Subject: orchard spraying drone

We build farm machines that a large tractor group sells under its own name. They now want a battery-driven multirotor drone that sprays fruit trees and field crops, 20,000 a year. Each autumn they ask for a lower price. So the aircraft without its battery may cost us 2,600 dollars to make, with little hand work in it. How and where the parts are made is up to you.

It carries 30 litres (30 kg) and sprays at least 7 L/min, from lines that work at up to 6 bar. In orchards the liquid must get into the crowns at a slant from both ends of the aircraft; over field crops it should go straight down. With a full tank we want a quarter more lift than weight, for gusts, and six minutes in the air on one battery. It must follow the ground and watch for obstacles, also at night.

The battery is our standard one: 51.8 V, 29 Ah, 10.1 kg. Its body is 238 x 124 mm over the rails and hangs 201 mm below a shoulder 322 mm wide. It has to lift out upward by hand.

Two people put the drone on a pickup, so with its battery and an empty tank it may weigh 45 kg. One person folds it, without tools, to fit a load bed of 1.5 x 1.5 m. That happens ten times a day, and sooner or later somebody will forget a lock. The drone must notice before it takes off.

It has to stand on a 15° slope with a full tank, and survive a landing at three times its full weight. It lives in pesticide, fertiliser dust and sun, and gets hosed down every evening.

The designer's answer:

**How many rotors, and how strong**

I budget 36.5 kg with the battery, so 66.5 kg with a full tank, or 652 N. Four rotors would be cheapest, but when one stops nothing can hold the aircraft level. With six I can throttle back the opposite one. Eight would add two motors, controllers and arms to a price that has no room for them. I take six, three turning each way.

Each rotor is 964 mm across and gives 183 N at full power. The nearest discs pass each other by about 45 mm, so a larger blade would need longer arms.

The orchard asks for slanted spray. Separate side booms would have to work against the rotor wash, so I let the wash carry the drops. The front and rear arms lock either level or 28° up. Raised, their rotors and nozzles point 28° off the vertical, and a tree is hit from in front and again from behind. This costs lift: 4 x 183 x cos 4° + 2 x 183 x cos 28° = 1,053 N.

Torque goes with thrust. Hovering full with raised arms takes 113 N a rotor, so 8.6 x 113/183 = 5.3 N m, against the motor's rated 7. A direct outrunner does that, and there is no gearbox to seal against dust. At roughly 2,900 rpm the six shafts need 9.6 kW, or about 11 kW from the battery. Six minutes take 1.1 of its 1.5 kWh.

The battery also sets the ceiling. Six motors at 3.6 kW want 21.6 kW, but 333 A at 51.8 V is 17.2 kW. Thrust follows power to the two-thirds, so 1,053 N shrinks to about 905 N, 1.39 times the weight.

**Arms that fold past each other**

The arm tubes are 45 x 42 mm carbon. At the mouth of a side arm's root, 183 N x 706 mm = 129 N m gives 60 MPa. Aluminium of the same size would carry that for less money, but adds 0.9 kg over six arms, and every flight lifts it. The tubes are bought cut and drilled, with glass plies. The clamps are painted, so that no bare aluminium touches carbon.

The side arms are longer than the frame, so folded flat they would collide. I lean their hinge pins: the rear arms swing forward and 16° down, then the front ones back and 16° up. At full thrust a side hinge sees 183 N x 0.778 m = 142 N m. Over bushes 50 mm apart that is 2.8 kN, or 47 MPa on 10 x 6 mm, and the bushes are rated for 80. The end arms put 82 N m on a lock 36 mm from the pivot, 2.3 kN. How long pin, lever and cast lug last under that is still to be calculated.

A screwed collar would lock an arm too, but its thread clogs and it can be left half tight. I use a steel lever whose tapered notch wedges on a hardened 8 mm pin. A toggle in its tail drives it home and blocks it. A proximity switch in the lever's nose sees the pin only when it is in the notch, and the arm's controller reports that. Until all six levers are home, the flight board keeps the rotors still. The end arms' nozzle forks come off by a ball-lock pin, and those arms then hang down for transport.

**One width for battery, tank and frame**

The battery's shoulder is 322 mm wide, so I set two extruded beams 316 mm apart, and it rests 3 mm on each. The tank fits the same gap: it drops between the beams and its shoulders lie on them. It stands ahead of the battery, so the two balance. Full, 30 kg at 40 mm forward works against 10.1 kg at 155 mm aft.

A laid-up carbon frame would be lighter, but it is hand work 20,000 times a year. The price decides: extruded beams, tied by two die-cast end blocks from a single die. Each block carries an end arm and is also the sealed box for a power board, which saves a separate housing. Its ribs, posts and 2.6 mm walls are drafted, and only the rim, the tops of the posts and the faces for beams and arms are milled.

The same thinking runs through the rest. Hinge bodies, clamps, motor bases and bells are aluminium castings, bored or turned only where they fit something. Lances, forks, straps and box lids are glass-filled nylon with even walls. The tank is blown in HDPE with a 2 mm wall, its neck tilted 35° to the left for filling.

**Liquid, power and sight**

Two plunger pumps hang under the front block. A 14 mm plunger with 4.4 mm stroke, working at both ends at 3,000 rpm, moves 4 L/min. At 6 bar it pushes with 92 N; on a 2.2 mm crank that is 0.20 N m, and the motor is rated for 0.25. Relief valves open at 6 bar. Along the beams and arms the hoses run outside, where a leak shows. The solenoid valves shut without power.

Power leads run inside the arms to a controller beside each motor. They cross each side hinge in a row along its pin, so that each bends by itself, and pass under the pin of an end arm. Every arm has its own 80 A fuse.

The landing legs are two bent tube hoops, tied by four braces that cross under the tank. The scanning radar hangs from that crossing, with 99 mm left to the ground. Cameras with lights look forward and back, and a small radar looks up.

**Building and mending it**

Beams, blocks and hinge bases come first, then legs, pumps and power boards. The tank is lowered in and latched. Arms arrive from the bench with motor, controller and nozzles; their plugs pass through the open boxes' ports before split bushes close round the leads. Then come deck, lids, covers, blades and battery. The covers lift off with the arms in place, and a blade changes after two screws and the hub.

**Against the email**

- Tank 30 L: met by calculation, with 1.6 L to spare. To be tested. A tank filled to the neck's lip spills pesticide on whoever shuts the lid, so this one is 5 % larger. It finds that room above the beams, where it measures 103,000 mm² inside and stands 16 mm higher than 30 L need.
- 7 L/min: the pumps displace 8.1, so they must keep 86 % of it. To be tested.
- 6 bar: relief valves set to it; the lines are to be tested.
- Slanted and straight spray: both settings are there; cover inside a crown is to be tested.
- A quarter more lift: 1.39 by calculation, limited by the battery. To be tested.
- Six minutes: 73 % of the charge by calculation, or 77 % at the counted weight below. To be tested.
- Ground, obstacles, night: equipped; to be tested. Nothing looks straight down: either the scanning radar's beam is shown to reach the ground, or a downward radar is added.
- Battery: met as drawn, it lifts straight out. Its rails have 0.8 mm of play across the guides, against which the tolerances must be added up.
- 45 kg: met at the 36.5 kg budget. My count of the pieces comes nearer 38.8 kg, which still passes and leaves the lift at 1.34 times the weight.
- Load bed: met, about 1.35 m each way with side blades folded and forks off. No tools. Ten foldings a day wear locks, bushes and leads; an endurance test is open.
- Forgotten lock: partly missed. Each arm's switch notices a lever that isn't home, but not a toggle left open on a lever that is, and nothing watches the fork pins. Each toggle and each fork pin needs a switch of its own that the flight board waits for too; where these switches and their leads find room has to be worked out. The model that follows has neither them nor the changed right-hand rotors yet, and its release waits for both, as it does for the descent on a dead rotor.
- 15° slope: met. Skids 247 mm from the middle and a centre of mass about 500 mm up tip at 26°.
- Landing at three times the weight: on two legs, 980 N x 85 mm gives 80 MPa in the leg tube at its bend, well under the 240 MPa or so at which 6061-T6 yields. Sockets and nylon clamps need a drop test.
- Pesticide and hosing: sealed boxes and plugs; to be tested. The motors are open, so they need coated windings and sealed bearings. Against sun, nylon, HDPE, PP and acetal need stabilised grades.
- 2,600 dollars: not costed. The shared end block, the castings and the mouldings serve it, but priced parts and timed hand work must decide before release.

Some margins are thin. Raised, the end blades clear the nose by an estimated 15 mm, from which play, bending and the cover's tolerance have yet to be taken. With a side rotor dead, the four still pulling give 688 N against 652, or 675 at the counted 38.8 kg, and their torques don't cancel: the aircraft can only come down, spinning hard, since the two side rotors left turn the same way and their 4° lean adds to it. Both right-hand side rotors must turn and lean the other way, so that opposite rotors turn against each other and the four left nearly cancel; whether the arms still fold past each other then is to be checked. Only 13 to 36 N of lift remain for steering, so the rate of sink needs a calculation too. The flight board needs a program that keeps this descent level and slow, proven with a full tank and one motor cut, over empty ground. The nylon blades run at an estimated 35 to 42 MPa at full power, which needs a fatigue test.

design.py (build123d, millimetres) builds the pieces and their assembly, and ends with product, the parts list, where each made piece names the folder of its shop programs. Its other words: bodies: what moves as one, the first standing still; joins: how the copies of a body hold; joints: a tree, each at 0 in the pose drawn; stops: copies that meet at the end of a range; loops: pins that close a linkage; springs: their two ends; cables: drawn only; order: each copy with the way it comes from, and how far; show: about six seconds of the product at work; carries: the load of its use; yearly: how many are made in a year; spec: the ratings, loads, sizes and flows of such a product; drives: what moves each axis; tools: tool points with their payload; balances: it walks, flies, swims or balances. Part 1 of 5:

FILE: design.py
"""Six-rotor orchard sprayer with a 30 L tank. Nose toward -y, the aircraft's left side toward +x."""
import math
from collections import namedtuple
from functools import cache

from build123d import *


# ---------------------------------------------------------------- main sizes
ARM_Z = 535                              # height of the side arms' axes
MOTOR_X, MOTOR_Y = 940, 516              # side rotors
SWEEP, CANT = 20, 4                      # side arms off the x axis; their roll toward the middle
SIDE_REACH = 768                         # side rotor to its arm root
FOLD, FOLD_ROLL, FOLD_SKEW = 111, 5.5, 8  # swing of a side arm and lean of its pin
PIVOT_Y, PIVOT_Z, RISE = 438, 558, 28    # pivots of the end arms, raised for orchards
DROP = 74                                # the end arms hang so far under level for transport
END_REACH = 449                          # end rotor to its pivot
TUBE_D, TUBE_WALL, TUBE_TIP = 45, 1.5, 17
TUBE_R = TUBE_D / 2
LANCE_AT, ESC_AT = -206, -138            # along an arm, from its rotor
SIDE_CLIPS, END_CLIP, CLIP_ROLL = (-312, -645), -345, -70
BLADE_PIVOT, BLADE_Z = 36, 79.5
BEAM_IN, BEAM_OUT, BEAM_LOW, BEAM_TOP, BEAM_END = 158, 178, 482, 562, 307
SKID_X, SKID_Z, SKID_CORNER = 247, 22, 395
LEG_LEAN, LEG_RAKE, LEG_D, LEG_WALL, LEG_BEND = 8, 21.5, 28.575, 2, 57
BRACE_Z, BRACE_D, BRACE_WALL = 207, 19.05, 1.2
FOOT_Y = 284
PILOT_S, PILOT_L = 2.3, 3.3              # for tapping screws 2.9 and 4.2
CLEAR_S, CLEAR_L = 3.3, 4.6
COAT = 0.06                              # room for paint

CUT, KEEP = Mode.SUBTRACT, Mode.INTERSECT
X, Y, Z = Vector(1, 0, 0), Vector(0, 1, 0), Vector(0, 0, 1)
SIDE = Plane.XZ                          # sketch in x and z
Drill = namedtuple("Drill", "at along d depth finish pitch lead", defaults=[None, None, 0])  # finish: "tap" or "ream"; pitch if it is fine; lead-in chamfer


def sin(a):
    return math.sin(math.radians(a))


def cos(a):
    return math.cos(math.radians(a))


def tan(a):
    return math.tan(math.radians(a))


def spot(place, x=0, y=0, z=0):
    return (place * Pos(x, y, z)).position


def way(place, direction):
    return spot(place, *direction) - place.position


def facing(at, direction):
    return Plane(at, z_dir=direction).location


def corners(x, y):
    return [(x, y), (-x, y), (-x, -y), (x, -y)]


def span(x0, x1, y0, y1):
    return [(x0, y0), (x1, y0), (x1, y1), (x0, y1)]


# ---------------------------------------------------------------- sketches and features
def sketch(points, r=0, inset=0, plane=Plane.XY, z=0):
    """A polygon with corners of radius r (or a point's own third number), moved in by inset."""
    flat = [Vector(p[0], p[1]) for p in points]
    turn = math.copysign(1, sum(a.cross(b).Z for a, b in zip(flat, flat[1:] + flat[:1])))
    bends = []
    for k, p in enumerate(flat):
        into, out = (p - flat[k - 1]).normalized(), (flat[(k + 1) % len(flat)] - p).normalized()
        p += Z.cross(into + out) * (turn * inset / (1 + into.dot(out)))
        radius = points[k][2] if len(points[k]) > 2 else r
        if not radius:
            bends.append([p])
            continue
        radius = max(radius - inset * math.copysign(1, turn * into.cross(out).Z), 0.3)
        half = into.get_angle(out) / 2
        crown = p + (out - into).normalized() * (radius / cos(half) - radius)
        bends.append([p - into * radius * tan(half), crown, p + out * radius * tan(half)])
    edges = []
    for here, after in zip(bends, bends[1:] + bends[:1]):
        if len(here) == 3:
            edges.append(Edge.make_three_point_arc(*here))
        edges.append(Edge.make_line(here[-1], after[0]))
    return plane.offset(z) * Face(Wire(edges))


def prism(points, z0, z1, r=0, plane=Plane.XY, inset=0, mode=Mode.ADD):
    return extrude(sketch(points, r, inset, plane, z0), abs(z1 - z0), dir=plane.z_dir * (z1 - z0), mode=mode)


def drafted(points, z0, z1, r=0, plane=Plane.XY, inset=0, draft=1, mode=Mode.ADD):
    """A prism that narrows from z0 to z1."""
    return loft([sketch(points, r, inset + abs(z - z0) * tan(draft), plane, z) for z in (z0, z1)], ruled=True, mode=mode)


def parted(points, half, r=0, plane=Plane.XY, z=0, draft=1, mode=Mode.ADD):
    """A prism that narrows to both sides of its parting at z."""
    return loft([sketch(points, r, abs(h) * tan(draft), plane, z + h) for h in (-half, 0, half)], ruled=True, mode=mode)


def turned(points, r=0, inset=0, at=Location(), mode=Mode.ADD):
    """A profile of radii and heights, revolved about the z axis of at."""
    return revolve(at * sketch(points, r, inset, SIDE), Axis(at.position, way(at, Z)), mode=mode)


def pin(start, end, d, draft=0):
    start, line = Vector(start), Vector(end) - Vector(start)
    if draft:
        return Solid.make_cone(d / 2, d / 2 - line.length * tan(draft), line.length, Plane(start, z_dir=line))
    return Solid.make_cylinder(d / 2, line.length, Plane(start, z_dir=line))


def boss(x, y, z0, z1, d, draft=1, mode=Mode.ADD):
    add(pin((x, y, z0), (x, y, z1), d, draft), mode=mode)


def bore(x, y, z0, z1, d, draft=0):
    boss(x, y, z0, z1, d, draft, CUT)


def drill(holes):
    """Through holes; a thread stands at its major diameter."""
    add([pin(h.at, Vector(h.at) + Vector(h.along) * h.depth, h.d) for h in holes], mode=CUT)
    for h in holes:
        if h.lead:
            add(pin(h.at, Vector(h.at) + Vector(h.along) * (h.lead + 0.2), h.d + 2 * h.lead, 45), mode=CUT)


def pebble(facets, r, inset=0):
    """A convex body behind facets (a point and an outward normal each), its edges blended by r."""
    body = Solid.make_box(3000, 3000, 3000, Plane((-1500, -1500, -1500)))
    for point, normal in facets:
        normal = Vector(normal).normalized()
        body = body.split(Plane(Vector(point) - normal * r, z_dir=normal), Keep.BOTTOM)
    return body.offset_3d([], r - inset, kind=Kind.ARC)


def paired(facets, axis=0):
    """Facets with their mirror images across x (or y, for axis 1)."""
    flip = lambda v: tuple(-c if k == axis else c for k, c in enumerate(v))
    return facets + [(flip(p), flip(n)) for p, n in facets if tuple(n)[axis]]


def mirrored(piece, plane):
    with BuildPart() as part:
        add(mirror(piece, plane, mode=Mode.PRIVATE))
    return part.part


def drilled(blank, holes):
    with BuildPart() as part:
        add(blank)
        drill(holes)
    return part.part


# ---------------------------------------------------------------- where the arms lie
FLIP = Pos(0, 0, ARM_Z) * Rot(180, 0, 0) * Pos(0, 0, -ARM_Z)   # front hinge to rear hinge
ABOUT = Rot(0, 0, 180)
QUARTERS = [(1, -1), (1, 1), (-1, 1), (-1, -1)]                # front left, rear left, rear right, front right


def across(place):
    """The same place on the right side, for a piece mirrored in its own z."""
    flip = lambda v: Vector(-v.X, v.Y, v.Z)
    return Plane(flip(place.position), x_dir=flip(way(place, X)), z_dir=-flip(way(place, Z))).location


def quartered(place):
    return [place, FLIP * place, across(FLIP * place), across(place)]


PIN_BACK, PIN_ASIDE = 10, 34                                   # fold pin from the tube's seat
SOCKET = Pos(PIN_BACK, -PIN_ASIDE, 1) * Rot(0, -FOLD_SKEW, 0)  # the tube's seat, seen from the pin
HINGE = (Pos(MOTOR_X, -MOTOR_Y, ARM_Z) * Rot(0, 0, -SWEEP) * Pos(-SIDE_REACH, 0, 0)
         * Rot(FOLD_ROLL, 0, 0) * SOCKET.inverse())
PIVOT = Plane((0, -PIVOT_Y, PIVOT_Z), x_dir=-Y, z_dir=-X).location   # x forward, y up
PIVOTS = [PIVOT, ABOUT * PIVOT]
ROOTS = quartered(HINGE) + [p * Rot(0, 0, RISE) for p in PIVOTS]     # arms 0 to 3 at the sides, 4 front, 5 rear
TIPS = ([Pos(sx * MOTOR_X, sy * MOTOR_Y, ARM_Z) * Rot(0, 0, 90 - sx * (90 - sy * SWEEP)) * Rot(sx * sy * CANT, 0, 0) for sx, sy in QUARTERS]
        + [r * Pos(END_REACH, 0, 0) * Rot(-90, 0, 0) for r in ROOTS[4:]])
SPIN = [-1, 1, -1, 1, 1, -1]                                   # 1: anticlockwise from above; three each way
PARKED = [78, 94, 80, 95, 96, 88]                              # blades, from the arm's line


# ---------------------------------------------------------------- motor, about the point where its shaft meets the tube's axis
DECK = 30                                    # the motor stands here
CLAMP_PLAN, CLAMP_GAP, CLAMP_WALL = [(-46, -33, 14), (46, -33, 18), (46, 33, 18), (-46, 33, 14)], 0.75, 2
MOTOR_SCREWS = corners(15.5, 28)
POD_SCREW, ROD_AT = (-27, 12), 39
SEAT_D = TUBE_D + COAT                       # cast seats are painted, which keeps them off the carbon tube
LEAD_WINDOW, LEAD_CORNER = span(19, 32.5, -13, 13), 4.5   # a controller's plug, 23 x 11, passes it in clamp, base and bush
CLOCK_D, CLOCK_AT = 5, MOTOR_SCREWS[1][0]    # a peg in each clamp half enters the tube and sets the rotor's cant
PLUG_L, PLUG_D, PLUG_LIP, PLUG_BAR = 38, TUBE_D - 2 * TUBE_WALL - 0.1, 2, (44.45, 38.1)
BEARING_D, BEARING_W, SHAFT_D, BEARINGS_Z = 24, 6, 12, (DECK, 53)   # 6901
BEARING_SEAT = BEARING_D - 0.01               # M7; the tower's lip takes the lift
TOWER_D, TOWER_TOP, TOWER_LIP, STATOR_Z = 31, 61, 21, 40
BASE_D, BASE_RIM, LEAD_AT = 76, 36, 26
BELL_D, BELL_Z, BELL_RIM, SPIGOT_D, SPIGOT_Z, PAD_Z = 108, 64, 67.2, 104, 60.5, 72
BELL_NOSE, BELL_NOSE_D, BELL_TOP, SHAFT_FIT, SPIGOT_FIT = 60, 15.6, 70, SHAFT_D - 0.03, SPIGOT_D - 0.06
CLIP_Z, CLIP_D, SHAFT_END, SHAFT_HEAD = 27.9, 9, 25.5, (17, 72.5)
CLIP_GROOVE = (CLIP_Z - 0.05, CLIP_Z + 1.1)
EYE_R, EYE_T, SLEEVE_D, HUB_Z, HUB_TOP = 16, 10, 12, 85.2, 89.5
RIM_NOTCHES, RIM_NOTCH, RIM_FLOOR = 20, span(51.8, 57, -5, 5), 65.6
PAD_D = 26.5                                 # the whole of a blade's 24 mm washer lies on it, wherever it floats
STOCK = 0.5                                  # left on cast faces that are machined
CLAMP_HOLES = [Drill((POD_SCREW[0], s * 34, POD_SCREW[1]), (0, -s, 0), PILOT_S, 10) for s in (1, -1)] + [Drill((ROD_AT, 0, DECK), -Z, 6, 7.5, "tap")]
BASE_HOLES = [Drill((x, y, DECK - 1), Z, 4, 8, "tap") for x, y in MOTOR_SCREWS]
BELL_HOLES = [Drill((s * BLADE_PIVOT, 0, PAD_Z), -Z, 6, 9, "tap") for s in (1, -1)]


def clamp_windows():
    """For the shaft's end and for the leads."""
    return [pin((0, 0, DECK), (0, 0, TUBE_R), 21, 3), drafted(LEAD_WINDOW, DECK, TUBE_R, LEAD_CORNER, draft=3, mode=Mode.PRIVATE)]


def clamp_casting():
    """Half of the ribbed saddle that grips the tube under the motor"""
    with BuildPart() as part:
        drafted(CLAMP_PLAN, CLAMP_GAP, DECK)
        drafted(CLAMP_PLAN, CLAMP_GAP, DECK - CLAMP_WALL, inset=CLAMP_WALL, draft=1.5, mode=CUT)
        for x, y in MOTOR_SCREWS[:2]:
            drafted(span(x - 1.7, x + 1.7, -y, y), DECK - 1, CLAMP_GAP, draft=1.2)
        for x, y in MOTOR_SCREWS:
            foot, wall = y - math.copysign(4.7, y), math.copysign(32.2, y)
            drafted([(x - 4.7, foot, 4.5), (x + 4.7, foot, 4.5), (x + 4.7, wall, 0), (x - 4.7, wall, 0)], DECK - 1, CLAMP_GAP, draft=1.2)
        for s in (1, -1):
            drafted(span(POD_SCREW[0] - 3, POD_SCREW[0] + 3, s * 26, s * 31.8), DECK - 1, 7, 1.5, draft=1.5)
        boss(ROD_AT, 0, DECK - 1, DECK - 7, 11.6, 3)
        boss(CLOCK_AT, 0, DECK - 1, TUBE_R - 1, 8, 3)
        add([pin((-60, 0, 0), (60, 0, 0), SEAT_D), *clamp_windows()], mode=CUT)
        boss(CLOCK_AT, 0, TUBE_R + 0.2, TUBE_R - TUBE_WALL + 0.1, CLOCK_D - COAT, 2)
        for x, y in MOTOR_SCREWS:
            bore(x, y, CLAMP_GAP, DECK, 5.6, 1.2)
    return part.part


def make_motor_clamp():
    return drilled(clamp_casting(), CLAMP_HOLES)


def make_tube_plug():
    """Backs the tube under the clamp, and rounds its mouth for the leads"""
    outer, inner = (d / 2 for d in PLUG_BAR)
    with BuildPart() as part:
        turned([(inner, -PLUG_L), (PLUG_D / 2 - 0.5, -PLUG_L), (PLUG_D / 2, 0.5 - PLUG_L), (PLUG_D / 2, 0), (outer, 0), (outer, PLUG_LIP), (inner, PLUG_LIP, PLUG_LIP)])
    return part.part


def motor_base_body(stock):
    """Rimmed foot and bearing tower; with stock, the casting."""
    with BuildPart() as part:
        rim, seat, lean = BASE_D / 2 + stock, TOWER_D / 2 + stock, stock and 0.6
        turned([(BEARING_SEAT / 2 - stock, DECK - stock), (rim + lean / 2, DECK - stock), (rim, BASE_RIM), (35, BASE_RIM), (34.7, DECK + 2.5),
                (17.6, DECK + 2.5), (17.3, STATOR_Z + stock), (seat + lean, STATOR_Z + stock), (seat, TOWER_TOP + stock),
                (TOWER_LIP / 2 - stock - lean / 4, TOWER_TOP + stock), (TOWER_LIP / 2 - stock, BEARINGS_Z[1] + BEARING_W - stock),
                (BEARING_SEAT / 2 - stock - lean, BEARINGS_Z[1] + BEARING_W - stock)])
        for x, y in MOTOR_SCREWS:
            boss(x, y, DECK + 1, BASE_RIM, 9, 3)
        drafted(LEAD_WINDOW, DECK + 2.5, DECK - 1, LEAD_CORNER, draft=3, mode=CUT)
        for x, y in ((-LEAD_AT, 0), (0, LEAD_AT), (0, -LEAD_AT)):
            bore(x, y, DECK + 3, DECK - 1, 12, 3)        # drain holes
        if not stock:
            turned([(0, DECK), (BEARING_SEAT / 2 + 0.4, DECK), (BEARING_SEAT / 2, DECK + 0.4), (0, DECK + 0.4)], mode=CUT)
    return part.part


def make_motor_base():
    return drilled(motor_base_body(0), BASE_HOLES)


def make_lead_bush():
    with BuildPart() as part:
        prism(LEAD_WINDOW, DECK, DECK + 2.5, LEAD_CORNER, inset=-0.05)
        prism(LEAD_WINDOW, DECK + 2.5, DECK + 3.5, LEAD_CORNER, inset=-0.8)
        prism(LEAD_WINDOW, DECK, DECK + 3.5, LEAD_CORNER, inset=0.7, mode=CUT)
    return part.part


def pad_pockets():
    """They core the blade pads out from below, round the screws' bosses"""
    return [turned([(6.3, BELL_Z - 1, 0), (10.7, BELL_Z - 1, 0), (10.3, PAD_Z - 2.7), (6.7, PAD_Z - 2.7)], 1, at=Pos(x, 0, 0), mode=Mode.PRIVATE) for x in (BLADE_PIVOT, -BLADE_PIVOT)]


def bell_body(stock):
    """Vented rotor cap with the two blade pads; with stock, the casting."""
    with BuildPart() as part:
        hole, spigot, nose, lean = SHAFT_FIT / 2 - stock, SPIGOT_FIT / 2 + stock, BELL_NOSE_D / 2, stock and 0.25
        turned([(hole, BELL_NOSE - stock), (nose, BELL_NOSE - stock), (nose + 0.15, 62), (10, 62), (10.2, BELL_Z), (49.4, BELL_Z), (49.6, SPIGOT_Z),
                (spigot, SPIGOT_Z), (spigot + lean, BELL_Z - stock), (BELL_D / 2 + stock + lean, BELL_Z - stock), (BELL_D / 2 + stock, BELL_RIM), (51.4, BELL_RIM), (50.6, 66.5), (11, 66.5),
                (10.5, BELL_TOP), (hole - lean, BELL_TOP)])
        for s in (1, -1):
            boss(s * BLADE_PIVOT, 0, 66, PAD_Z + stock, PAD_D, 3)
            drafted(span(s * 9, s * 30, -2.2, 2.2), 66, 69.5, draft=3)
            if stock:
                bore(s * BLADE_PIVOT, 0, PAD_Z + stock, BELL_Z, 4.4, 2)
        add(pad_pockets(), mode=CUT)
        for a in (45, 90, 135, 225, 270, 315):
            drafted([(22, -4), (44, -11), (44, 11), (22, 4)], 67, 63, 3, Plane.XY.rotated((0, 0, a)), draft=3, mode=CUT)
        notch = drafted(RIM_NOTCH, BELL_RIM + 0.5, RIM_FLOOR, 1, draft=5, mode=Mode.PRIVATE)
        with PolarLocations(0, RIM_NOTCHES):
            add(notch, mode=CUT)
    return part.part


def make_bell():
    return drilled(bell_body(0), BELL_HOLES)


def shaft_profile(r):
    head, top = SHAFT_HEAD
    return [(0, SHAFT_END), (SHAFT_D / 2 - 0.5, SHAFT_END), (r, SHAFT_END + 0.5 + r - SHAFT_D / 2), (r, BELL_TOP), (head / 2, BELL_TOP), (head / 2, top - 0.5), (head / 2 - 0.5, top), (0, top)]


def make_shaft():
    with BuildPart() as part:   # groove for DIN 6799-9
        turned(shaft_profile(SHAFT_D / 2))
        turned(span(CLIP_D / 2, SHAFT_D, *CLIP_GROOVE), mode=CUT)
    return part.part


SPACER_D, SPACER_WALL, SPACER_L = 23.812, 1.5, BEARINGS_Z[1] - DECK - BEARING_W


def ring(outer, inner, height, edge=0):
    with BuildPart() as part:
        turned(span(inner / 2, outer / 2, 0, height), edge)
    return part.part


def make_bearing_spacer():
    return ring(SPACER_D, SPACER_D - 2 * SPACER_WALL, SPACER_L)


def make_stator():
    """100 x 18 lamination stack with 36 wound teeth"""
    with BuildPart() as part:
        turned([(TOWER_D / 2 + 0.03, 0), (19, 0), (19, 7), (31, 7), (31, 0), (36, 0), (36, 18), (31, 18), (31, 11), (19, 11), (19, 18), (TOWER_D / 2 + 0.03, 18)])
        with PolarLocations(0, 36):
            add(prism([(35, -1.4), (48.3, -1.4), (48.3, -3.4), (49.9, -3.4), (49.9, 3.4), (48.3, 3.4), (48.3, 1.4), (35, 1.4)], 0, 18, mode=Mode.PRIVATE))
        with PolarLocations(0, 36):
            add(prism([(36.5, -2.8), (47.5, -3.7), (47.5, 3.7), (36.5, 2.8)], -3, 21, mode=Mode.PRIVATE))
    return part.part


def make_magnet_ring():
    """Steel yoke with 30 magnets inside."""
    with BuildPart() as part:
        turned(span(SPIGOT_D / 2, BELL_D / 2, 37, BELL_Z))
        with PolarLocations(0, 30):
            add(prism(span(50.4, 52.3, -4.3, 4.3), 39, 59, mode=Mode.PRIVATE))
    return part.part


def make_hub():
    """Top plate of the propeller, with the blades' sleeves and the block that stops them folded."""
    stop = BLADE_PIVOT - EYE_R - 0.05
    with BuildPart() as part:
        drafted([(50, -12, 11), (50, 12, 11), (0, 29, 30), (-50, 12, 11), (-50, -12, 11), (0, -29, 30)], HUB_Z, HUB_Z + 3.2, draft=4)
        drafted(corners(stop, 17), HUB_Z, PAD_Z + 1.5, 2)
        drafted(corners(stop - 2.5, 14.5), PAD_Z + 1.5, HUB_Z + 1, 2, draft=3, mode=CUT)
        boss(0, 0, HUB_Z + 3, HUB_TOP, 26, 30)
        for x in (BLADE_PIVOT, -BLADE_PIVOT):
            boss(x, 0, HUB_Z, PAD_Z, SLEEVE_D)
            boss(x, 0, HUB_Z + 3, HUB_TOP, 16, 20)
            bore(x, 0, HUB_TOP, HUB_Z, 6.8, 2)
            bore(x, 0, PAD_Z, HUB_Z + 1, 7.1, 2)
    return part.part


# From the pivot: station, leading and trailing edge across, their heights, thickness, and the share of it under the chord.
# 965 mm across, 508 mm pitch. The blade rises from its neck, so that its pull takes most of the lift's moment.
BLADE = [(13, 15, -15, 0, 0, 8.6, 0.5), (28, 17.5, -19, 0.2, 0, 7.6, 0.5), (46, 21, -27.5, 3.5, -4, 5.8, 0.3), (72, 25, -41, 10, -14, 5.2, 0.15), (102, 27, -48, 12, -23, 4.6, 0.15),
         (130, 26.5, -47, 12.2, -21, 4.3, 0.15), (160, 25, -44, 12.5, -16.5, 4.2, 0.15), (205, 22.5, -40, 13.2, -9.3, 3.9, 0.15), (250, 20, -36, 14, -3, 3.6, 0.15),
         (295, 17.5, -31.5, 15, 2.2, 3.3, 0.15), (340, 15, -27, 16, 6.5, 2.9, 0.15), (378, 12.8, -23.3, 17, 9.7, 2.6, 0.15), (415, 10, -20, 18, 12.5, 2.2, 0.15),
         (446, 4, -18, 19, 15.2, 1.6, 0.15)]
AEROFOIL = [(0, 0), (0.05, 0.55), (0.15, 0.88), (0.32, 1), (0.55, 0.82), (0.8, 0.42), (1, 0)]
BLADE_LAND, EYE_WEB, NECK_GROOVES = 1, 3.7, [(0, 11.4), (6.2, 5.7), (9, 0), (6.2, -5.7), (0, -11.4)]     # where each starts


def aerofoil(x, lead, trail, z_lead, z_trail, thickness, belly):
    full = thickness - BLADE_LAND
    skins = [[(x, lead + (trail - lead) * c, z_lead + (z_trail - z_lead) * c + side * (BLADE_LAND / 2 + share * full * h)) for c, h in AEROFOIL]
             for side, share in ((1, 1 - belly), (-1, belly))]
    curves = [Edge.make_spline([Vector(p) for p in skin], parameters=[c ** 0.7 for c, h in AEROFOIL]) for skin in skins]
    return Face(Wire([curves[0], Edge.make_line(skins[0][-1], skins[1][-1]), curves[1], Edge.make_line(skins[1][0], skins[0][0])]))


@cache
def blade_foil():
    return loft([aerofoil(*station) for station in BLADE], mode=Mode.PRIVATE)


@cache
def make_blade_ccw():
    with BuildPart() as part:
        half = EYE_T / 2
        parted([(-EYE_R, -EYE_R, EYE_R - 0.5), (40, -EYE_R), (40, EYE_R), (-EYE_R, EYE_R, EYE_R - 0.5)], half, draft=1.5)
        prism([(-20, -half), (17, -half, 35), (37, -0.3), (37, 0.1), (17, half, 35), (-20, half)], -20, 20, plane=SIDE, mode=KEEP)   # the eye runs out into the neck
        add(blade_foil())
        bore(0, 0, -EYE_T, EYE_T, SLEEVE_D + 0.25)
        for s in (1, -1):   # grooves along the pull core out eye and neck
            back, floor = NECK_GROOVES[0][1], s * EYE_WEB / 2
            add(turned(span(back - 0.9, back + 0.9, floor, s * EYE_T), mode=Mode.PRIVATE).split(Plane.YZ, Keep.BOTTOM), mode=CUT)
            for x, y in NECK_GROOVES:
                prism([(x, floor), (24, floor, 30), (38, 0.4 + 0.09 * y + floor, 30), (56, 2.2 + 0.22 * y + s * 4), (56, s * EYE_T), (x, s * EYE_T)], -y - 0.9, -y + 0.9, plane=SIDE, mode=CUT)
    return part.part


def make_blade_cw():
    return mirrored(make_blade_ccw(), Plane.XZ)


POD_WALL = 2
POD_PROFILE = [(-20, 37), (55, 32.8, 10), (63.5, 19, 22), (58, -39, 13), (-20, -43)]
POD_END = -70
POD_KEEL = paired([((POD_END, 0, 0), (-1, 0.04, 0)), ((POD_END, 37.5, 0), (-0.085, 1, -0.03)), ((POD_END, 0, 28), (-0.12, 0.05, 1)), ((POD_END, 0, -49), (0.06, 0.03, -1)),
                   ((-60, 34, 24), (-0.2, 0.7, 0.7)), ((24, 0, 0), (1, 0.3, -0.15))], 1)
POD_SCOOP = [((POD_END, 35, 0), (0.125, -1, 0.03)), ((0, 46, 3), (0.02, -0.5, 1)), ((24, 50, 0), (0.8, -0.3, 1)), ((-140, 0, 0), -X), ((0, 140, 0), Y), ((0, 0, -120), -Z)]
POD_PANEL = [(-56, -3, 0), (-55, 15, 7), (1, 15, 7), (2, -3, 0)]     # sunk into the keel
POD_WELL = [Vector(POD_SCREW[0], y, -POD_SCREW[1]) for y in (32.9, 34.9, 60)]


@cache
def pod_skin(inset):
    with BuildPart() as part:
        revolve(sketch(POD_PROFILE, 0, inset, SIDE) & sketch(span(0, 99, -99, 99), plane=SIDE), Axis.Z)
        add(pebble(POD_SCOOP, 6, -inset), mode=CUT)
        add(pebble(POD_KEEL, 8, inset))
    return part.part


def pod_openings():
    """For the motor, the tube, the controller's socket and a rod antenna; and the keel's panel."""
    keel = Plane((0, 0, -49 - 0.06 * POD_END), x_dir=(1, 0, 0.06), z_dir=(-0.06, 0.01, 1))
    return [prism(POD_PANEL, -4, 1.1, plane=keel, mode=Mode.PRIVATE), pin((0, 0, 27), (0, 0, 60), 82), pin((-60, 0, 0), (-110, 0, 0), TUBE_D + 0.4), pin((ROD_AT, 0, -30), (ROD_AT, 0, -80), 13),
            prism(span(-25.5, 25.5, -43, -30), -110, -60, 2, Plane.YZ, mode=Mode.PRIVATE)]


@cache
def make_pod_left():
    foot, floor, mouth = POD_WELL
    with BuildPart() as part:
        add(pod_skin(0))
        add(pod_skin(POD_WALL) - pin(foot, mouth, 10.5, -1), mode=CUT)
        add([*pod_openings(), pin(floor, mouth, 6.8, -1), pin(foot, mouth, CLEAR_S)], mode=CUT)
        split(bisect_by=SIDE, keep=Keep.BOTTOM)
    return part.part


def make_pod_right():
    return mirrored(make_pod_left(), Plane.XZ)


# ---------------------------------------------------------------- speed controller and straps, about the tube's axis
STRAP_W, STRAP_T, STRAP_FOOT, STRAP_SCREW, SADDLE_TOP = 38, 2.6, -16, 31, -17
ESC_PLAN, ESC_PLATE, ESC_RIM, ESC_FLOOR, ESC_BOARD_Z = span(-38, 64, -32, 32), -28.5, -43, -49, -32
ESC_MID, ESC_WALL, ESC_GRIP, ESC_BULGE = 13, 2.85, 6, span(2, 36, -17, 17)
ESC_SCREWS = [(ESC_MID + x, y) for x, y in corners(43.5, 24.2)]
ESC_BOARD, BOARD_T, LENS_AT, LENS_D = (94, 56), 1.6, -17, 22
GASKET_GAP, ESC_GAP, SQUEEZE = 0.8, 1.2, 0.2  # flat rubber between a lid and its box
FOAM_T, FOAM_GAP, FOAM_GRIP = 3, 2, 0.15      # the long lids have a soft closed-cell sponge, squeezed by a third
PLINTH, PLINTH_GAP, PAD_T = span(8, 52, -24, 24), 2, 2.5     # the gap pad over the transistors is squeezed by a fifth
SOCKET_Z, PLUGS_AT, VALVE_PLUG = -36.5, (12, -12), Vector(-38, 17, -38.3)
ESC_HOLES = [Drill(VALVE_PLUG - X, X, 7, 5)]
ESC_NOTCH = [(-23.4, ESC_RIM - 1, 0), (23.4, ESC_RIM - 1, 0), (23.1, ESC_BOARD_Z - 0.1, 2), (-23.1, ESC_BOARD_Z - 0.1, 2)]   # open to the lid: board and socket go in as one
ESC_PHASES, ESC_SUPPLY, ESC_BUS, ESC_VALVES = [(x, 0) for x in (3, 15.5, 28)], [(41.5, 12.5), (41.5, 3.5)], (-42.5, 12.5), (-42.5, -12.5)   # on its board
SOCKET_BACK, TAIL_D, TAILS_Z, TAIL_PITCH = 61.4, 4, -39, 6   # the socket's solid solder tails


def strap_bow(r):
    return [(-r - 0.4, STRAP_FOOT), (r + 0.4, STRAP_FOOT), (r, r, r - 0.3), (-r, r, r - 0.3)]


def make_strap():
    with BuildPart() as part:
        prism(strap_bow(TUBE_R + STRAP_T), -STRAP_W, STRAP_W, plane=Plane.YZ)
        drafted(corners(STRAP_W, 36.5), STRAP_FOOT, STRAP_FOOT + 3, draft=3)
        prism(strap_bow(TUBE_R), -STRAP_W, STRAP_W, plane=Plane.YZ, mode=CUT)
        drafted(corners(STRAP_W / 2, 36.4), STRAP_FOOT, 30, 6, mode=KEEP)
        for sx, sy in QUARTERS:
            for y0, y1 in ((3.5, 17.5), (20, 26.2)):   # windows over and beside the tube
                drafted(span(sx * 4.5, sx * 12, sy * y0, sy * y1), 30, STRAP_FOOT + 3.2, 1.5, mode=CUT)
        for s in (1, -1):
            bore(0, s * STRAP_SCREW, STRAP_FOOT, STRAP_FOOT + 4, CLEAR_L)
    return part.part


def esc_casting():
    """Finned heat sink, open below, with a cradle for the tube. All its screw holes are blind."""
    with BuildPart() as part:
        drafted(ESC_PLAN, ESC_PLATE, ESC_PLATE + 2.5, 5, draft=1.5)
        drafted(corners(STRAP_W / 2, 36.5), ESC_PLATE, ESC_PLATE + 2.4, 6, draft=3)
        drafted(ESC_PLAN, ESC_PLATE, ESC_RIM, 5)
        drafted(ESC_PLAN, ESC_RIM, ESC_PLATE, 5, inset=ESC_WALL, draft=1.5, mode=CUT)
        drafted(PLINTH, ESC_PLATE, ESC_BOARD_Z + PLINTH_GAP, 2, draft=5)
        for x in (-15, 0, 15):
            drafted(span(x - 2, x + 2, -27, 27), ESC_PLATE + 2, SADDLE_TOP, draft=3)
        for s in (1, -1):
            boss(0, s * STRAP_SCREW, ESC_PLATE + 2, SADDLE_TOP, 9.6, 3)
            for y in (8, 13.5, 19):
                for x0, x1 in ((21, 61), (-35, -21)):
                    drafted(span(x0, x1, s * y - 1, s * y + 1), ESC_PLATE + 2, ESC_PLATE + 2 + y / 2, draft=3)
        for x, y in ESC_SCREWS:
            boss(x, y, ESC_PLATE + 2, -23, 7, 3)
            boss(x, y, ESC_PLATE, ESC_BOARD_Z, 6.8, 5)
            bore(x, y, ESC_BOARD_Z, -25, PILOT_S + 0.15, 1)
        add(pin((-60, 0, 0), (70, 0, 0), SEAT_D), mode=CUT)
        prism(ESC_NOTCH, 60.5, 66, plane=Plane.YZ, mode=CUT)
        for s in (1, -1):
            bore(0, s * STRAP_SCREW, SADDLE_TOP, ESC_PLATE + 1.5, PILOT_L + 0.2, 1)
    return part.part


def make_esc_case():
    return drilled(esc_casting(), ESC_HOLES)


def flat_gasket(plan, r, inset, width, gap=GASKET_GAP, squeeze=SQUEEZE):
    """Squeezed equally from both sides; it lies on z = 0."""
    spare = (gap / (1 - squeeze) - gap) / 2
    with BuildPart() as part:
        prism(plan, -spare, gap + spare, r, inset=inset)
        prism(plan, -spare, gap + spare, r, inset=inset + width, mode=CUT)
    return part.part


ESC_LID_TOP = ESC_RIM - ESC_GAP


def esc_lid_skin(inset):
    with BuildPart() as part:
        drafted(ESC_PLAN, ESC_LID_TOP, ESC_FLOOR + inset, 5, inset=0.3 + 1.4 * inset, draft=4)
        drafted(ESC_BULGE, ESC_FLOOR + inset, ESC_FLOOR - 4.5 + inset, 6, inset=inset, draft=15)
    return part.part


def make_esc_lid():
    under = ESC_BOARD_Z - BOARD_T
    with BuildPart() as part:
        add(esc_lid_skin(0))
        add(esc_lid_skin(1.8), mode=CUT)
        for x, y in ESC_SCREWS:
            boss(x, y, ESC_FLOOR + 1, ESC_LID_TOP, 9.4)
            boss(x, y, ESC_LID_TOP, under - ESC_GRIP + 2, 8.4)
            boss(x, y, under - ESC_GRIP + 2, under, 6.6, 2)
            bore(x, y, ESC_FLOOR, under - ESC_GRIP, 6.2, 1)
            bore(x, y, ESC_FLOOR, under, CLEAR_S)
        bore(LENS_AT, 0, ESC_FLOOR, ESC_FLOOR + 3, LENS_D + 0.2)
    return part.part


def make_thermal_pad():
    spare = (PAD_T - PLINTH_GAP) / 2
    with BuildPart() as part:
        prism(PLINTH, ESC_BOARD_Z - spare, ESC_BOARD_Z + PLINTH_GAP + spare, inset=1)
        prism(span(11, 52, -4, 4), ESC_BOARD_Z - 1, ESC_PLATE, mode=CUT)
    return part.part


def plug_nose(y):
    """Each of a controller's two plugs has another corner cut off."""
    s = math.copysign(1, y)
    return [(y + s * u, SOCKET_Z + v) for u, v in ((-10, -4), (10, -4), (10, 1), (7, 4), (-10, 4))]


def make_esc_socket():
    """Soldered to the board on the bench. Its neck fills the case's notch up to the gasket"""
    phases = [[(SOCKET_BACK, y), (ESC_MID + x + y, y), (ESC_MID + x, 0)] for (x, _), y in zip(ESC_PHASES, (PLUGS_AT[0] + s * TAIL_PITCH for s in (1, 0, -1)))]
    with BuildPart() as part:
        prism(ESC_NOTCH, SOCKET_BACK, 64, plane=Plane.YZ, inset=0.15)
        split(bisect_by=Plane.XY.offset(ESC_RIM))
        for tail in phases + [[(SOCKET_BACK, -y), (ESC_MID + x, -y)] for x, y in ESC_SUPPLY]:
            with BuildLine() as path:
                FilletPolyline(*[(x, y, TAILS_Z) for x, y in tail], (*tail[-1], ESC_BOARD_Z + 0.4), radius=TAIL_D)
            with BuildSketch(Plane(path.wire() @ 0, z_dir=path.wire() % 0)):
                Circle(TAIL_D / 2)
            sweep(path=path.wire())
        prism(span(-25, 25, SOCKET_Z - 6, SOCKET_Z + 6), 64, 76, 2, Plane.YZ)
        for y in PLUGS_AT:
            prism(plug_nose(y), 67, 76, plane=Plane.YZ, inset=0.03, mode=CUT)   # grips its plug
    return part.part


def esc_plug(y):
    with BuildPart() as part:
        prism(plug_nose(y), 67, 76, plane=Plane.YZ)
        prism(span(y - 11.5, y + 11.5, SOCKET_Z - 5.5, SOCKET_Z + 5.5), 76, 89, 2, Plane.YZ)
    return part.part


def make_valve_plug():
    with BuildPart() as part:
        turned([(0, -3), (3.45, -3), (3.45, 0), (4.2, 0), (4.2, 11), (2, 14), (0, 14)])
    return part.part


def make_lens():
    r = LENS_D / 2
    with BuildPart() as part:
        turned([(0, -9), (11, -9, 3), (15, 0), (r, 0), (r, 1.8), (r - 1.5, 1.8), (r - 2.2, -7, 2), (0, -7)])
    return part.part


def board(size, holes, d=3.2, sockets=()):
    with BuildPart() as part:
        prism(corners(size[0] / 2, size[1] / 2), 0, BOARD_T, 2)
        for x, y in holes:
            bore(x, y, 0, BOARD_T, d)
        for x in sockets:     # for the peg of a JST XA socket that lies at the front edge
            with BuildSketch() as slot, Locations((x, 2.7 - size[1] / 2)):
                SlotOverall(2.8, 2)
            extrude(slot.sketch, BOARD_T, mode=CUT)
    return part.part


def make_esc_board():
    return drilled(board(ESC_BOARD, [(x - ESC_MID, y) for x, y in ESC_SCREWS]), [Drill((x, y, 0), Z, 4.4, BOARD_T) for x, y in ESC_PHASES + ESC_SUPPLY])


# ---------------------------------------------------------------- lances, forks and nozzles, about the tube's axis
SADDLE_LOW, STEM, LANCE_W, FORK_W = -34, 11, 20, 24
LANCE_NOZZLES, LANCE_BAR, LANCE_VALVE = (-120, 188), -243, -168
FORK_BEAM, FORK_LEG, FORK_FOOT, FORK_VALVE = -218, 113, -345, -274
BAR_NOZZLES, BAR_END, NOZZLE_GRIP, VALVE_BOSS = (-92, 62), -28, 10, 3.5
TAIL_Z, VALVE_OFF, VALVE_IN, VALVE_OUT = 10, 10, -8, -71     # hose tails of nozzle and valve
FORK_TOP, FORK_PIN_Z, FORK_PIN_D, TENON_END, COUPLING = SADDLE_LOW - 0.1, -52, 5, -76, Vector(-28, 0, SADDLE_LOW)   # a fork comes off for transport
STEM_CLIP = Vector(-17.5, 5.4, -126)                         # the hose lies in it
FORK_HOLES = [Drill((0, -FORK_W / 2 - 1, FORK_PIN_Z), Y, FORK_PIN_D + 0.1, FORK_W + 2)]


def hollow(x0, x1, width, z0, z1):
    """A cored room in a lance, narrowing from its mouth at z0."""
    return drafted(span(x0, x1, -width / 2 + 1.9, width / 2 - 1.9), z0, z1, 1.8, draft=0.6, mode=Mode.PRIVATE)


@cache
def saddle_room():
    with BuildPart() as part:
        drafted(corners(STRAP_W / 2 - 2.8, 34), SADDLE_TOP, SADDLE_LOW + 3, 2)
        for s in (1, -1):
            boss(0, s * STRAP_SCREW, SADDLE_LOW, SADDLE_TOP, 9, mode=CUT)
            boss(0, s * STRAP_SCREW, SADDLE_TOP, SADDLE_LOW + 4, PILOT_L + 0.1, 0.6)
        add(pin((-25, 0, 0), (25, 0, 0), TUBE_D))
    return part.part


def saddle():
    parted(span(-STRAP_W / 2, STRAP_W / 2, SADDLE_LOW, SADDLE_TOP + 0.6), 36.5, 1.5, SIDE, draft=0.7)
    prism(corners(30, 40), SADDLE_TOP, 0, mode=CUT)


def valve_bosses(x, z, width):
    for s in (1, -1):
        add(pin((x, s * (width / 2 - 1), z), (x, s * (width / 2 + VALVE_BOSS), z), 7.4, 2))
        add(pin((x, s * 5, z), (x, s * 20, z), PILOT_S), mode=CUT)


def lance_rooms():
    """Cored from above and from below."""
    a, b = LANCE_NOZZLES
    return ([saddle_room(), hollow(-STEM + 2, STEM - 2, LANCE_W, SADDLE_LOW + 4, -136)],
            [hollow(-STEM + 2, STEM - 2, LANCE_W - 0.6, LANCE_BAR - 4, -139), hollow(a - 10.5, b + 10.5, LANCE_W, LANCE_BAR - 26, LANCE_BAR - 2.6)]
            + [pin((x, 0, LANCE_BAR - 6), (x, 0, LANCE_BAR + 1), 12.4) for x in LANCE_NOZZLES])


def make_lance():
    (a, b), top, end = LANCE_NOZZLES, LANCE_BAR, LANCE_BAR - NOZZLE_GRIP
    with BuildPart() as part:
        parted([(-STEM, SADDLE_LOW + 2, 0), (-STEM, top, 9), (a - 13, top), (a - 13, end), (a + 20, end), (a + 38, top - 24, 8), (b - 40, top - 24, 8), (b - 20, end),
                (b + 13, end), (b + 13, top), (STEM, top, 9), (STEM, SADDLE_LOW + 2, 0)], LANCE_W / 2, 2, SIDE)
        saddle()
        valve_bosses(0, LANCE_VALVE, LANCE_W)
        add(sum(lance_rooms(), []), mode=CUT)
    return part.part


@cache
def fork_rooms():
    """Cored from above and from below."""
    legs = (FORK_LEG, -FORK_LEG)
    flare = loft([sketch(span(-STEM + x0, x1, -y, y), 1.8, z=z) for x0, x1, y, z in
                  ((2, 33, 9.5, FORK_BEAM - 4), (2.6, 13.5, 9.1, FORK_BEAM + 32), (3, STEM - 3, 8.6, -139))], ruled=True, mode=Mode.PRIVATE)
    return ([hollow(-STEM + 2, STEM - 2, FORK_W, FORK_TOP, -136)]
            + [hollow(x - STEM + 2, x + STEM - 2, FORK_W, FORK_BEAM + 1, FORK_FOOT + 3) - pin((x, 0, FORK_FOOT), (x, 0, FORK_FOOT + 15), 8.6, 1) for x in legs],
            [flare, hollow(-FORK_LEG + STEM + 1, FORK_LEG - STEM - 1, FORK_W, FORK_BEAM - 52, FORK_BEAM - 2.6),
             hollow(-FORK_LEG - 35.5, -FORK_LEG - STEM - 1, FORK_W, FORK_BEAM - 26, FORK_BEAM - 2.6)]
            + [pin((x, 0, FORK_FOOT - 1), (x, 0, FORK_FOOT + 12.5), PILOT_L + 0.15, 0.6) for x in legs])


def make_fork():
    top, low, inner, outer = FORK_BEAM, FORK_BEAM - 24, FORK_LEG - STEM, FORK_LEG + STEM
    with BuildPart() as part:
        parted([(-STEM - 0.6, FORK_TOP, 0), (-STEM, top, 5), (-outer - 27, top), (-outer - 27, low + 4), (-outer, low), (-outer, FORK_FOOT), (-inner, FORK_FOOT), (-inner, low, 5),
                (8, low), (38, low - 34, 7), (52, low), (inner, low, 5), (inner, FORK_FOOT), (outer, FORK_FOOT), (outer, top),
                (34, top, 4), (16, top + 32, 40), (STEM, -139, 100), (STEM + 0.6, FORK_TOP, 0)], FORK_W / 2, 1.5, SIDE)
        for x in (FORK_LEG, -FORK_LEG):
            valve_bosses(x, FORK_VALVE, FORK_W)
            parted(span(x - STEM - 1, x + STEM + 1, low - 16, low - 6), FORK_W / 2 + 1, 1, SIDE)   # collars
        parted([(-8, top - 4), (9, top - 4), (7, top + 30), (-8, top + 30)], FORK_W / 2 + 1, 2, SIDE)
        add([pin((0, s * (FORK_W / 2 + 1), z), (0, s * (FORK_W / 2 - 0.2), z), 7, 3) for s in (1, -1) for z in (top + 4, top + 21)], mode=CUT)
        x, y, z = STEM_CLIP
        parted(span(x - 7.5, -STEM + 1, z - 2, z + 2), 9, 0, SIDE)
        add([pin((x, y, z - 4), (x, y, z + 4), 10.2), drafted(span(x - 5.4, x + 5.4, z - 5, z + 5), -10, -y, plane=SIDE, draft=3, mode=Mode.PRIVATE)], mode=CUT)
        add(pin((36, -20, low - 17), (36, 20, low - 17), 6), mode=CUT)   # it hangs by this eye when it is off
        add(sum(fork_rooms(), []), mode=CUT)
        drill(FORK_HOLES)
    return part.part


def tenon_rooms():
    return [saddle_room(), hollow(-STEM + 4.6, STEM - 4.6, FORK_W - 5, SADDLE_LOW + 4, TENON_END + 2.5), pin(COUPLING + Z * 3, COUPLING, 6, 0.6)]


def make_fork_saddle():
    """Stays on the arm; the fork is pinned on its tenon, and its eye holds the hose coupling."""
    with BuildPart() as part:
        parted([(-STEM + 2.05, SADDLE_LOW + 1), (-STEM + 2.5, TENON_END, 1), (STEM - 2.5, TENON_END, 1), (STEM - 2.05, SADDLE_LOW + 1)], FORK_W / 2, 0, SIDE, draft=0.6)
        drafted(corners(STEM - 1, FORK_W / 2 - 1.95), SADDLE_LOW + 1, TENON_END, 4.2, draft=0.6, mode=KEEP)
        saddle()
        parted(span(COUPLING.X - 7, -STRAP_W / 2 + 2, SADDLE_LOW, SADDLE_LOW + 3), 7, 0, SIDE, draft=0.6)
        add(tenon_rooms(), mode=CUT)
        drill(FORK_HOLES)
    return part.part


def make_fork_pin():
    """Ball-lock pin; its head bears on z = 0."""
    r, end = FORK_PIN_D / 2, -FORK_W - 5
    with BuildPart() as part:
        turned([(0, end), (r - 0.6, end), (r, end + 1), (r, 0), (5.5, 0), (5.5, 4, 1), (2, 4), (2, 5.5), (0, 5.5)])
    return part.part


def make_coupling():
    """Push-in elbow, hung by its split and barbed stud; the fork's hose pulls out below."""
    with BuildPart() as part:
        turned([(0, 5.5), (2.4, 5.5), (3.4, 3.4), (3.4, 3.1), (2.9, 3.1), (2.9, 0), (7, 0), (7, -20), (6, -20), (6, -23), (0, -23)])
        prism(corners(1.2, 4), 0, 6, mode=CUT)
        add(pin((0, 0, -8), (-18, 0, -8), 13))
    return part.part


def bar_rooms():
    a, b = BAR_NOZZLES
    with BuildPart() as channel:
        prism([(a - 20, -60), (a - 20, BAR_END - 2.6), (-43, BAR_END - 2.6), (-14, -3), (14, -3), (38, BAR_END - 2.6), (b + 20, BAR_END - 2.6), (b + 20, -60)], -12, 12, plane=SIDE)
        add(hollow(a - 10.5, b + 10.5, LANCE_W, -48, 0), mode=KEEP)
    return [channel.part, pin((0, 0, -6), (0, 0, 1), CLEAR_L)] + [pin((x, 0, BAR_END - 6), (x, 0, BAR_END + 1), 12.4) for x in BAR_NOZZLES]


def make_fork_bar():
    (a, b), end = BAR_NOZZLES, BAR_END - NOZZLE_GRIP
    with BuildPart() as part:
        parted([(a - 13, BAR_END), (-45, BAR_END, 8), (-15, 1), (-14.5, 6, 1), (-STEM - 0.2, 6, 1), (-STEM - 0.2, 0, 0), (STEM + 0.2, 0, 0), (STEM + 0.2, 6, 1), (14.5, 6, 1), (15, 1),
                (40, BAR_END, 8), (b + 13, BAR_END), (b + 13, end), (b - 20, end), (32, end - 3, 6), (6, -19, 6), (-8, -19, 6), (-36, end - 8, 8), (a + 20, end), (a - 13, end)],
               LANCE_W / 2, 2, SIDE)
        add(bar_rooms(), mode=CUT)
    return part.part


def make_nozzle():
    """Nozzle body with hose elbow, strainer and tip; it stands on z = 0 and its M12 x 1 stem takes the cap."""
    with BuildPart() as part:
        turned([(0, -37), (3, -37), (4, -33), (6, -33), (6, 0), (13, 0), (13, 5), (8, 7), (8, 15, 2), (0, 15)])
        add([pin((0, 0, TAIL_Z), (17, 0, TAIL_Z), 10), pin((0, 0, TAIL_Z), (22, 0, TAIL_Z), 5)])
    return part.part

def cap_windows():
    return [drafted(span(-4.5, 4.5, -10, -5), s * 24, s * 15, 1.5, SIDE, draft=2, mode=Mode.PRIVATE) for s in (1, -1)]


CAP_HOLES = [Drill((0, 0, -24), Z, 12, 11, "tap", 1)]


def cap_moulding():
    with BuildPart() as part:
        turned([(5.4, -24), (12, -24, 2), (18, -16, 4), (18.6, 0), (16.6, 0), (16.1, -15.4, 2), (11, -22), (8.3, -22), (8, -13), (5.25, -13)])
        for a in (0, 45, 135, 180, 225, 315):
            drafted(span(17, 20, -1.4, 1.4), 0, -15, 0, Plane.XY.rotated((0, 0, a)), draft=1.5)
        add(cap_windows(), mode=CUT)
    return part.part


def make_nozzle_cap():
    return drilled(cap_moulding(), CAP_HOLES)


def make_valve():
    """Solenoid valve; its lug lies on y = 0 round the origin."""
    with BuildPart() as part:
        turned([(0, VALVE_OUT - 4), (7, VALVE_OUT - 4), (9, -56), (12, -56), (12, -20, 2), (5, -20), (5, -14), (3, -14), (3, VALVE_IN), (0, VALVE_IN)], at=Pos(0, VALVE_OFF, 0))
        prism([(7.5 * cos(a), VALVE_OFF + 7.5 * sin(a)) for a in range(0, 360, 60)], -18.5, VALVE_IN + 1, 1)   # hose nut
        prism(span(-5, 5, -24, 5), -2.5, 0, 2, SIDE)
        add(pin((-12, VALVE_OFF, VALVE_OUT), (12, VALVE_OFF, VALVE_OUT), 5))
        add(pin((0, -1, 0), (0, 3, 0), CLEAR_S), mode=CUT)
    return part.part


HOSE_DROP = -34


def make_hose_clip():
    with BuildPart() as part:
        add([pin((-3, 0, 0), (3, 0, 0), TUBE_D + 3.5), pin((-3, 0, HOSE_DROP), (3, 0, HOSE_DROP), 15)])
        prism(span(-4, 4, HOSE_DROP, -20), -3, 3, plane=Plane.YZ)
        add([pin((-3, 0, 0), (3, 0, 0), TUBE_D), pin((-3, 0, HOSE_DROP), (3, 0, HOSE_DROP), 11)], mode=CUT)
    return part.part


def make_rod_antenna():
    with BuildPart() as part:
        turned([(0, 7), (3, 7), (3, 0), (5.5, 0), (5.5, -20), (4.8, -104, 4), (0, -104)])
    return part.part


# ---------------------------------------------------------------- arm hinges and locks, about the hinge pin
SLEEVE_R, KNUCKLE, CHEEK_IN, CHEEK_OUT = 26, 28.2, 29.5, 35.5
EAR_T, EAR_R = 7, 14.5
PIN_D, BUSH_D, BUSH_L, CATCH_D, LEVER_PIN_D, TOGGLE_PIN_D = 10, 12, 6, 8, 5, 3
# A lever's tapered notch wedges on a catch pin. The toggle in its tail goes over centre on a rubber band, drives the wedge home and blocks the lever.
LEVER_OUT, LEVER_NOSE, LEVER_ROOF, LEVER_TOP, SPRING_AT, LEVER_PRESSED = 36, 42, 8, 13, 19, 15
WEDGE, TOOTH, SENSOR_GAP = 5, -3.2, 0.8
TOGGLE_AT, TOGGLE_FOOT, TOGGLE_OPEN, TOGGLE_SLOT, BAND_TOP, BAND_GRIP = (58, 8.7), 3, 82, 44.5, 25, 0.5
SIDE_LEVER, END_LEVER = (47, -PIN_ASIDE - LEVER_OUT, 7), (30, LEVER_OUT, 0)
SIDE_HEEL, SIDE_MOUTH, END_HEEL, END_SEAT, END_MOUTH = -24, 62, -20, 20, 70
SOCKET_D, HEEL_D, HEEL_BUSH_L, STUD_BACK = TUBE_D + 0.15, TUBE_D - 1.8, 12, 21.5     # two studs clock the glued tube, so far behind the mouth
SPRING_D, SPRING_WIRE, SPRING_L = 6.5, 0.8, LEVER_OUT + LEVER_ROOF - SLEEVE_R
PRESS = 0.03
BASE_BOLTS = [(y, ARM_Z + z) for y in (-188, -298) for z in (16, -16)]
BEAM_PORT, ARM_PORT_D, FLANGE_T, FLANGE_Y = (-239, ARM_Z), 24, 5, (-87, 39)    # a loom's plug passes the port
CLEVIS = HINGE * Rot(0, 0, SWEEP)                                 # the hinge base's own frame
FLANGE = CLEVIS.inverse() * Plane.YZ.offset(BEAM_OUT).location    # the beam's face in it: y, z and outward
SIDE_CATCH = spot(Rot(0, 0, -SWEEP), SIDE_LEVER[0] - LEVER_NOSE, SIDE_LEVER[1])
END_CATCHES = [spot(Rot(0, 0, a), END_LEVER[0] - LEVER_NOSE, LEVER_OUT) for a in (RISE, 0)]
END_STOP = spot(Rot(0, 0, -DROP), 30, -SLEEVE_R - CATCH_D / 2 - COAT)
CHEEK_BOLTS, CHEEK_DOWELS, DOWEL_D = [(u, v) for u in (-52, -80) for v in (-40, -7)], [(-52, -23), (-80, -23)], 4
DOWEL_FIT, DOWEL_SLOT = DOWEL_D + 0.02, 5                         # the first dowel locates the cheek; the second clocks it in a slot that points at the first


def through(x, y, d, finish=None, half=40):
    return Drill((x, y, half), -Z, d, 2 * half, finish)


def stud_places(at, mouth):
    return [at * Pos(mouth - STUD_BACK, 0, 0) * Rot(a, 0, 0) * Pos(0, 0, SLEEVE_R) for a in (0, 180)]


def stud_holes(at, mouth):
    return [Drill(spot(p, z=0.5), way(p, -Z), CLOCK_D - PRESS, 5, "ream") for p in stud_places(at, mouth)]


LEVELLED = SOCKET * Rot(-FOLD_ROLL, 0, 0)                         # the tube's seat with its z upright
SIDE_ROOT_HOLES = [through(0, 0, BUSH_D, "ream", 31), Drill((*SIDE_LEVER[:2], 11.5), -Z, LEVER_PIN_D - PRESS, 9, "ream"), *stud_holes(LEVELLED, SIDE_MOUTH)]
END_ROOT_HOLES = [through(0, 0, BUSH_D, "ream", 31), through(*END_LEVER[:2], LEVER_PIN_D - PRESS, "ream", 4.5), *stud_holes(Location(), END_MOUTH)]
LEVER_HOLES = [through(0, 0, LEVER_PIN_D + 0.03, "ream", 9), through(*TOGGLE_AT, TOGGLE_PIN_D - 0.02, "ream", 9), Drill((-LEVER_NOSE, LEVER_TOP, 0), -Y, 6, 6, "tap")]
HINGE_BASE_HOLES = ([through(0, 0, PIN_D + 0.03, "ream", 38)]
                    + [Drill(SIDE_CATCH + Z * s * (CHEEK_OUT + 0.3), -Z * s, CATCH_D - PRESS, 7.8, "ream", lead=0.7) for s in (1, -1)]
                    + [Drill(spot(FLANGE, y, z, FLANGE_T + 0.5), way(FLANGE, -Z), d, FLANGE_T + 1) for (y, z), d in [(b, 5.5) for b in BASE_BOLTS] + [(BEAM_PORT, ARM_PORT_D)]])
CHEEK_FITS = ([through(0, 0, PIN_D + 0.03, "ream", 3.5)] + [through(p.X, p.Y, CATCH_D - PRESS, "ream", 3.5) for p in [*END_CATCHES, END_STOP]]
              + [through(*CHEEK_DOWELS[0], DOWEL_FIT, "ream", 3.5)])
CHEEK_HOLES = CHEEK_FITS + [through(x, y, 5.5, half=3.5) for x, y in CHEEK_BOLTS]


def root_rooms(at, heel, seat, mouth):
    """The tube's socket as cast, with its lead-in, and the cable's way behind it."""
    socket = pin(spot(at, seat), spot(at, mouth), HEEL_D, -0.7) + pin(spot(at, mouth), spot(at, mouth - 4), SOCKET_D + 1.2, 15)
    return [socket, pin(spot(at, seat), spot(at, heel), HEEL_D, -1)]


def bored_root(casting, at, seat, mouth, holes):
    with BuildPart() as part:
        add(casting)
        add(pin(spot(at, seat), spot(at, mouth), SOCKET_D), mode=CUT)
        drill(holes)
    return part.part


def lever_lug(x, y, out, back=11.5):
    """Outline of the lug that carries a lever's pin; its ridge stops the lever both ways."""
    pressed = lambda u: (u, (LEVER_ROOF - COAT - u * sin(LEVER_PRESSED)) / cos(LEVER_PRESSED), 1)
    return [(x + u, y + out * v, r) for u, v, r in ((-back - 1.5, -12, 0), (13, -12, 0), pressed(11.5), pressed(2), (-back, LEVER_ROOF - 0.9, 1))]


def spring_spigot(x, y, z, out):
    add(pin((x + SPRING_AT, y - out * 11, z), (x + SPRING_AT, y - out * 6.5, z), 4.2, 8))


def ear(outline, y0, y1, z0, z1):
    """A flat ear between z0 and z1 that thins from y0 to y1."""
    slab = drafted(span(-99, 99, z0, z1), -y0, -y1, plane=SIDE, draft=0.8, mode=Mode.PRIVATE)
    add(slab & prism(outline, -50, 50, mode=Mode.PRIVATE))


def behind_heel():
    """The heel is square to the tube above, and runs out below to back the lower ear."""
    room = SOCKET * prism(corners(30, 30), SIDE_HEEL, SIDE_HEEL - 10, plane=Plane.YZ, mode=Mode.PRIVATE)
    return room.split(Plane.YZ.offset(-EAR_R), Keep.BOTTOM)


@cache
def side_root_casting():
    """A sleeve with two ears; the die opens along y."""
    x, y, z = SIDE_LEVER
    with BuildPart() as part:
        add(pin(spot(SOCKET, SIDE_HEEL - 5), spot(SOCKET, SIDE_MOUTH), 2 * SLEEVE_R))
        add(SOCKET * parted(span(SIDE_HEEL - 9, SIDE_MOUTH, -40, 40), 40, plane=SIDE, draft=0.6, mode=Mode.PRIVATE), mode=KEEP)
        for band in (32, 46):
            add(pin(spot(SOCKET, band), spot(SOCKET, band + 3), 2 * SLEEVE_R + 2))
        for s in (1, -1):
            eye = [(-EAR_R, -PIN_ASIDE, 0), (34 + 4 * s, -PIN_ASIDE, 0), (9, EAR_R, 13), (0.6 - EAR_R, EAR_R, 13)]
            ear(eye, -PIN_ASIDE, EAR_R + 1, s * (KNUCKLE - EAR_T), s * (KNUCKLE + 0.35))
        ear(lever_lug(x, y, -1), y + 12, y - 9, z - 3.5, z + 3.5)
        spring_spigot(x, y, z, -1)
        add([*root_rooms(SOCKET, SIDE_HEEL - 5, 0, SIDE_MOUTH), behind_heel()], mode=CUT)
    return part.part


@cache
def make_side_root_left():
    return bored_root(side_root_casting(), SOCKET, 0, SIDE_MOUTH, SIDE_ROOT_HOLES)


def make_side_root_right():
    return mirrored(make_side_root_left(), Plane.XY)


def heel_slot():
    """Lets the leads in from below when the arm hangs down."""
    return drafted(span(-30, -12, -13, 13), END_HEEL, END_SEAT - HEEL_BUSH_L, 4, Plane.YZ, draft=2, mode=Mode.PRIVATE)


def end_root_casting():
    """With the arm raised, the lug's back meets the second catch pin."""
    stop = spot(Rot(0, 0, -RISE), *END_CATCHES[1])
    with BuildPart() as part:
        add(pin((END_HEEL, 0, 0), (END_MOUTH, 0, 0), 2 * SLEEVE_R))
        add(pin((36, 0, 0), (40, 0, 0), 2 * SLEEVE_R + 2))
        for s in (1, -1):
            boss(0, 0, s * 17, s * KNUCKLE, 21.5, 2)
        parted(lever_lug(*END_LEVER[:2], 1, END_LEVER[0] - stop.X - CATCH_D / 2 - 0.5), 3.4, draft=2)
        spring_spigot(*END_LEVER, 1)
        add([*root_rooms(Location(), END_HEEL, END_SEAT, END_MOUTH), heel_slot()], mode=CUT)
        for s in (1, -1):
            bore(0, 0, s * KNUCKLE, s * 15, BUSH_D - 1, 2)
    return part.part


def make_end_root():
    return bored_root(end_root_casting(), Location(), END_SEAT, END_MOUTH, END_ROOT_HOLES)


def make_heel_bush():
    """A trumpet that the leads bend round when the arm folds."""
    r = HEEL_D / 2 + 0.45
    with BuildPart() as part:
        turned([(14, 0, 7), (r, 0), (r - 0.2, HEEL_BUSH_L), (r - 2.4, HEEL_BUSH_L), (r - 2.7, 4, 0.8), (16.6, 5, 1.2), (16.2, HEEL_BUSH_L), (13.8, HEEL_BUSH_L)])
    return part.part


@cache
def hinge_base_casting():
    """Clevis on a flange; a rib between the cheeks stops the open arm."""
    plan, flange = [(-50, 21, 0), (-50, -78, 0), (-12, -77, 8), (14, -8, 14), (13, 12, 12)], span(*FLANGE_Y, -39.2, 39.2)
    back = Plane(Plane(FLANGE).intersect(Axis.X), x_dir=Y, z_dir=way(FLANGE, Z))
    with BuildPart() as part:
        loft([sketch(flange, 8, 0, back), Pos(FLANGE_T / back.z_dir.X, 0, 0) * sketch(flange, 8, 0.08, back)], ruled=True)
        for s in (1, -1):
            cheek = drafted(span(-90, 30, s * (CHEEK_IN - 0.55), s * (CHEEK_OUT + 0.45)), -50, 20, plane=Plane.YZ, draft=0.6, mode=Mode.PRIVATE)
            add((cheek & prism(plan, -40, 40, mode=Mode.PRIVATE)).split(back.offset(1)))
        rib = drafted(span(-53, -45.5, -15, 9), -45, -24, 2, Plane.YZ, draft=2, mode=Mode.PRIVATE)
        add(rib.split(back.offset(1)) - [Rot(0, 0, -SWEEP) * heel * Solid.make_box(40, 80, 40) for heel in (SOCKET * Pos(SIDE_HEEL, -40, -20), Pos(-EAR_R, -80, -20))])
    return part.part
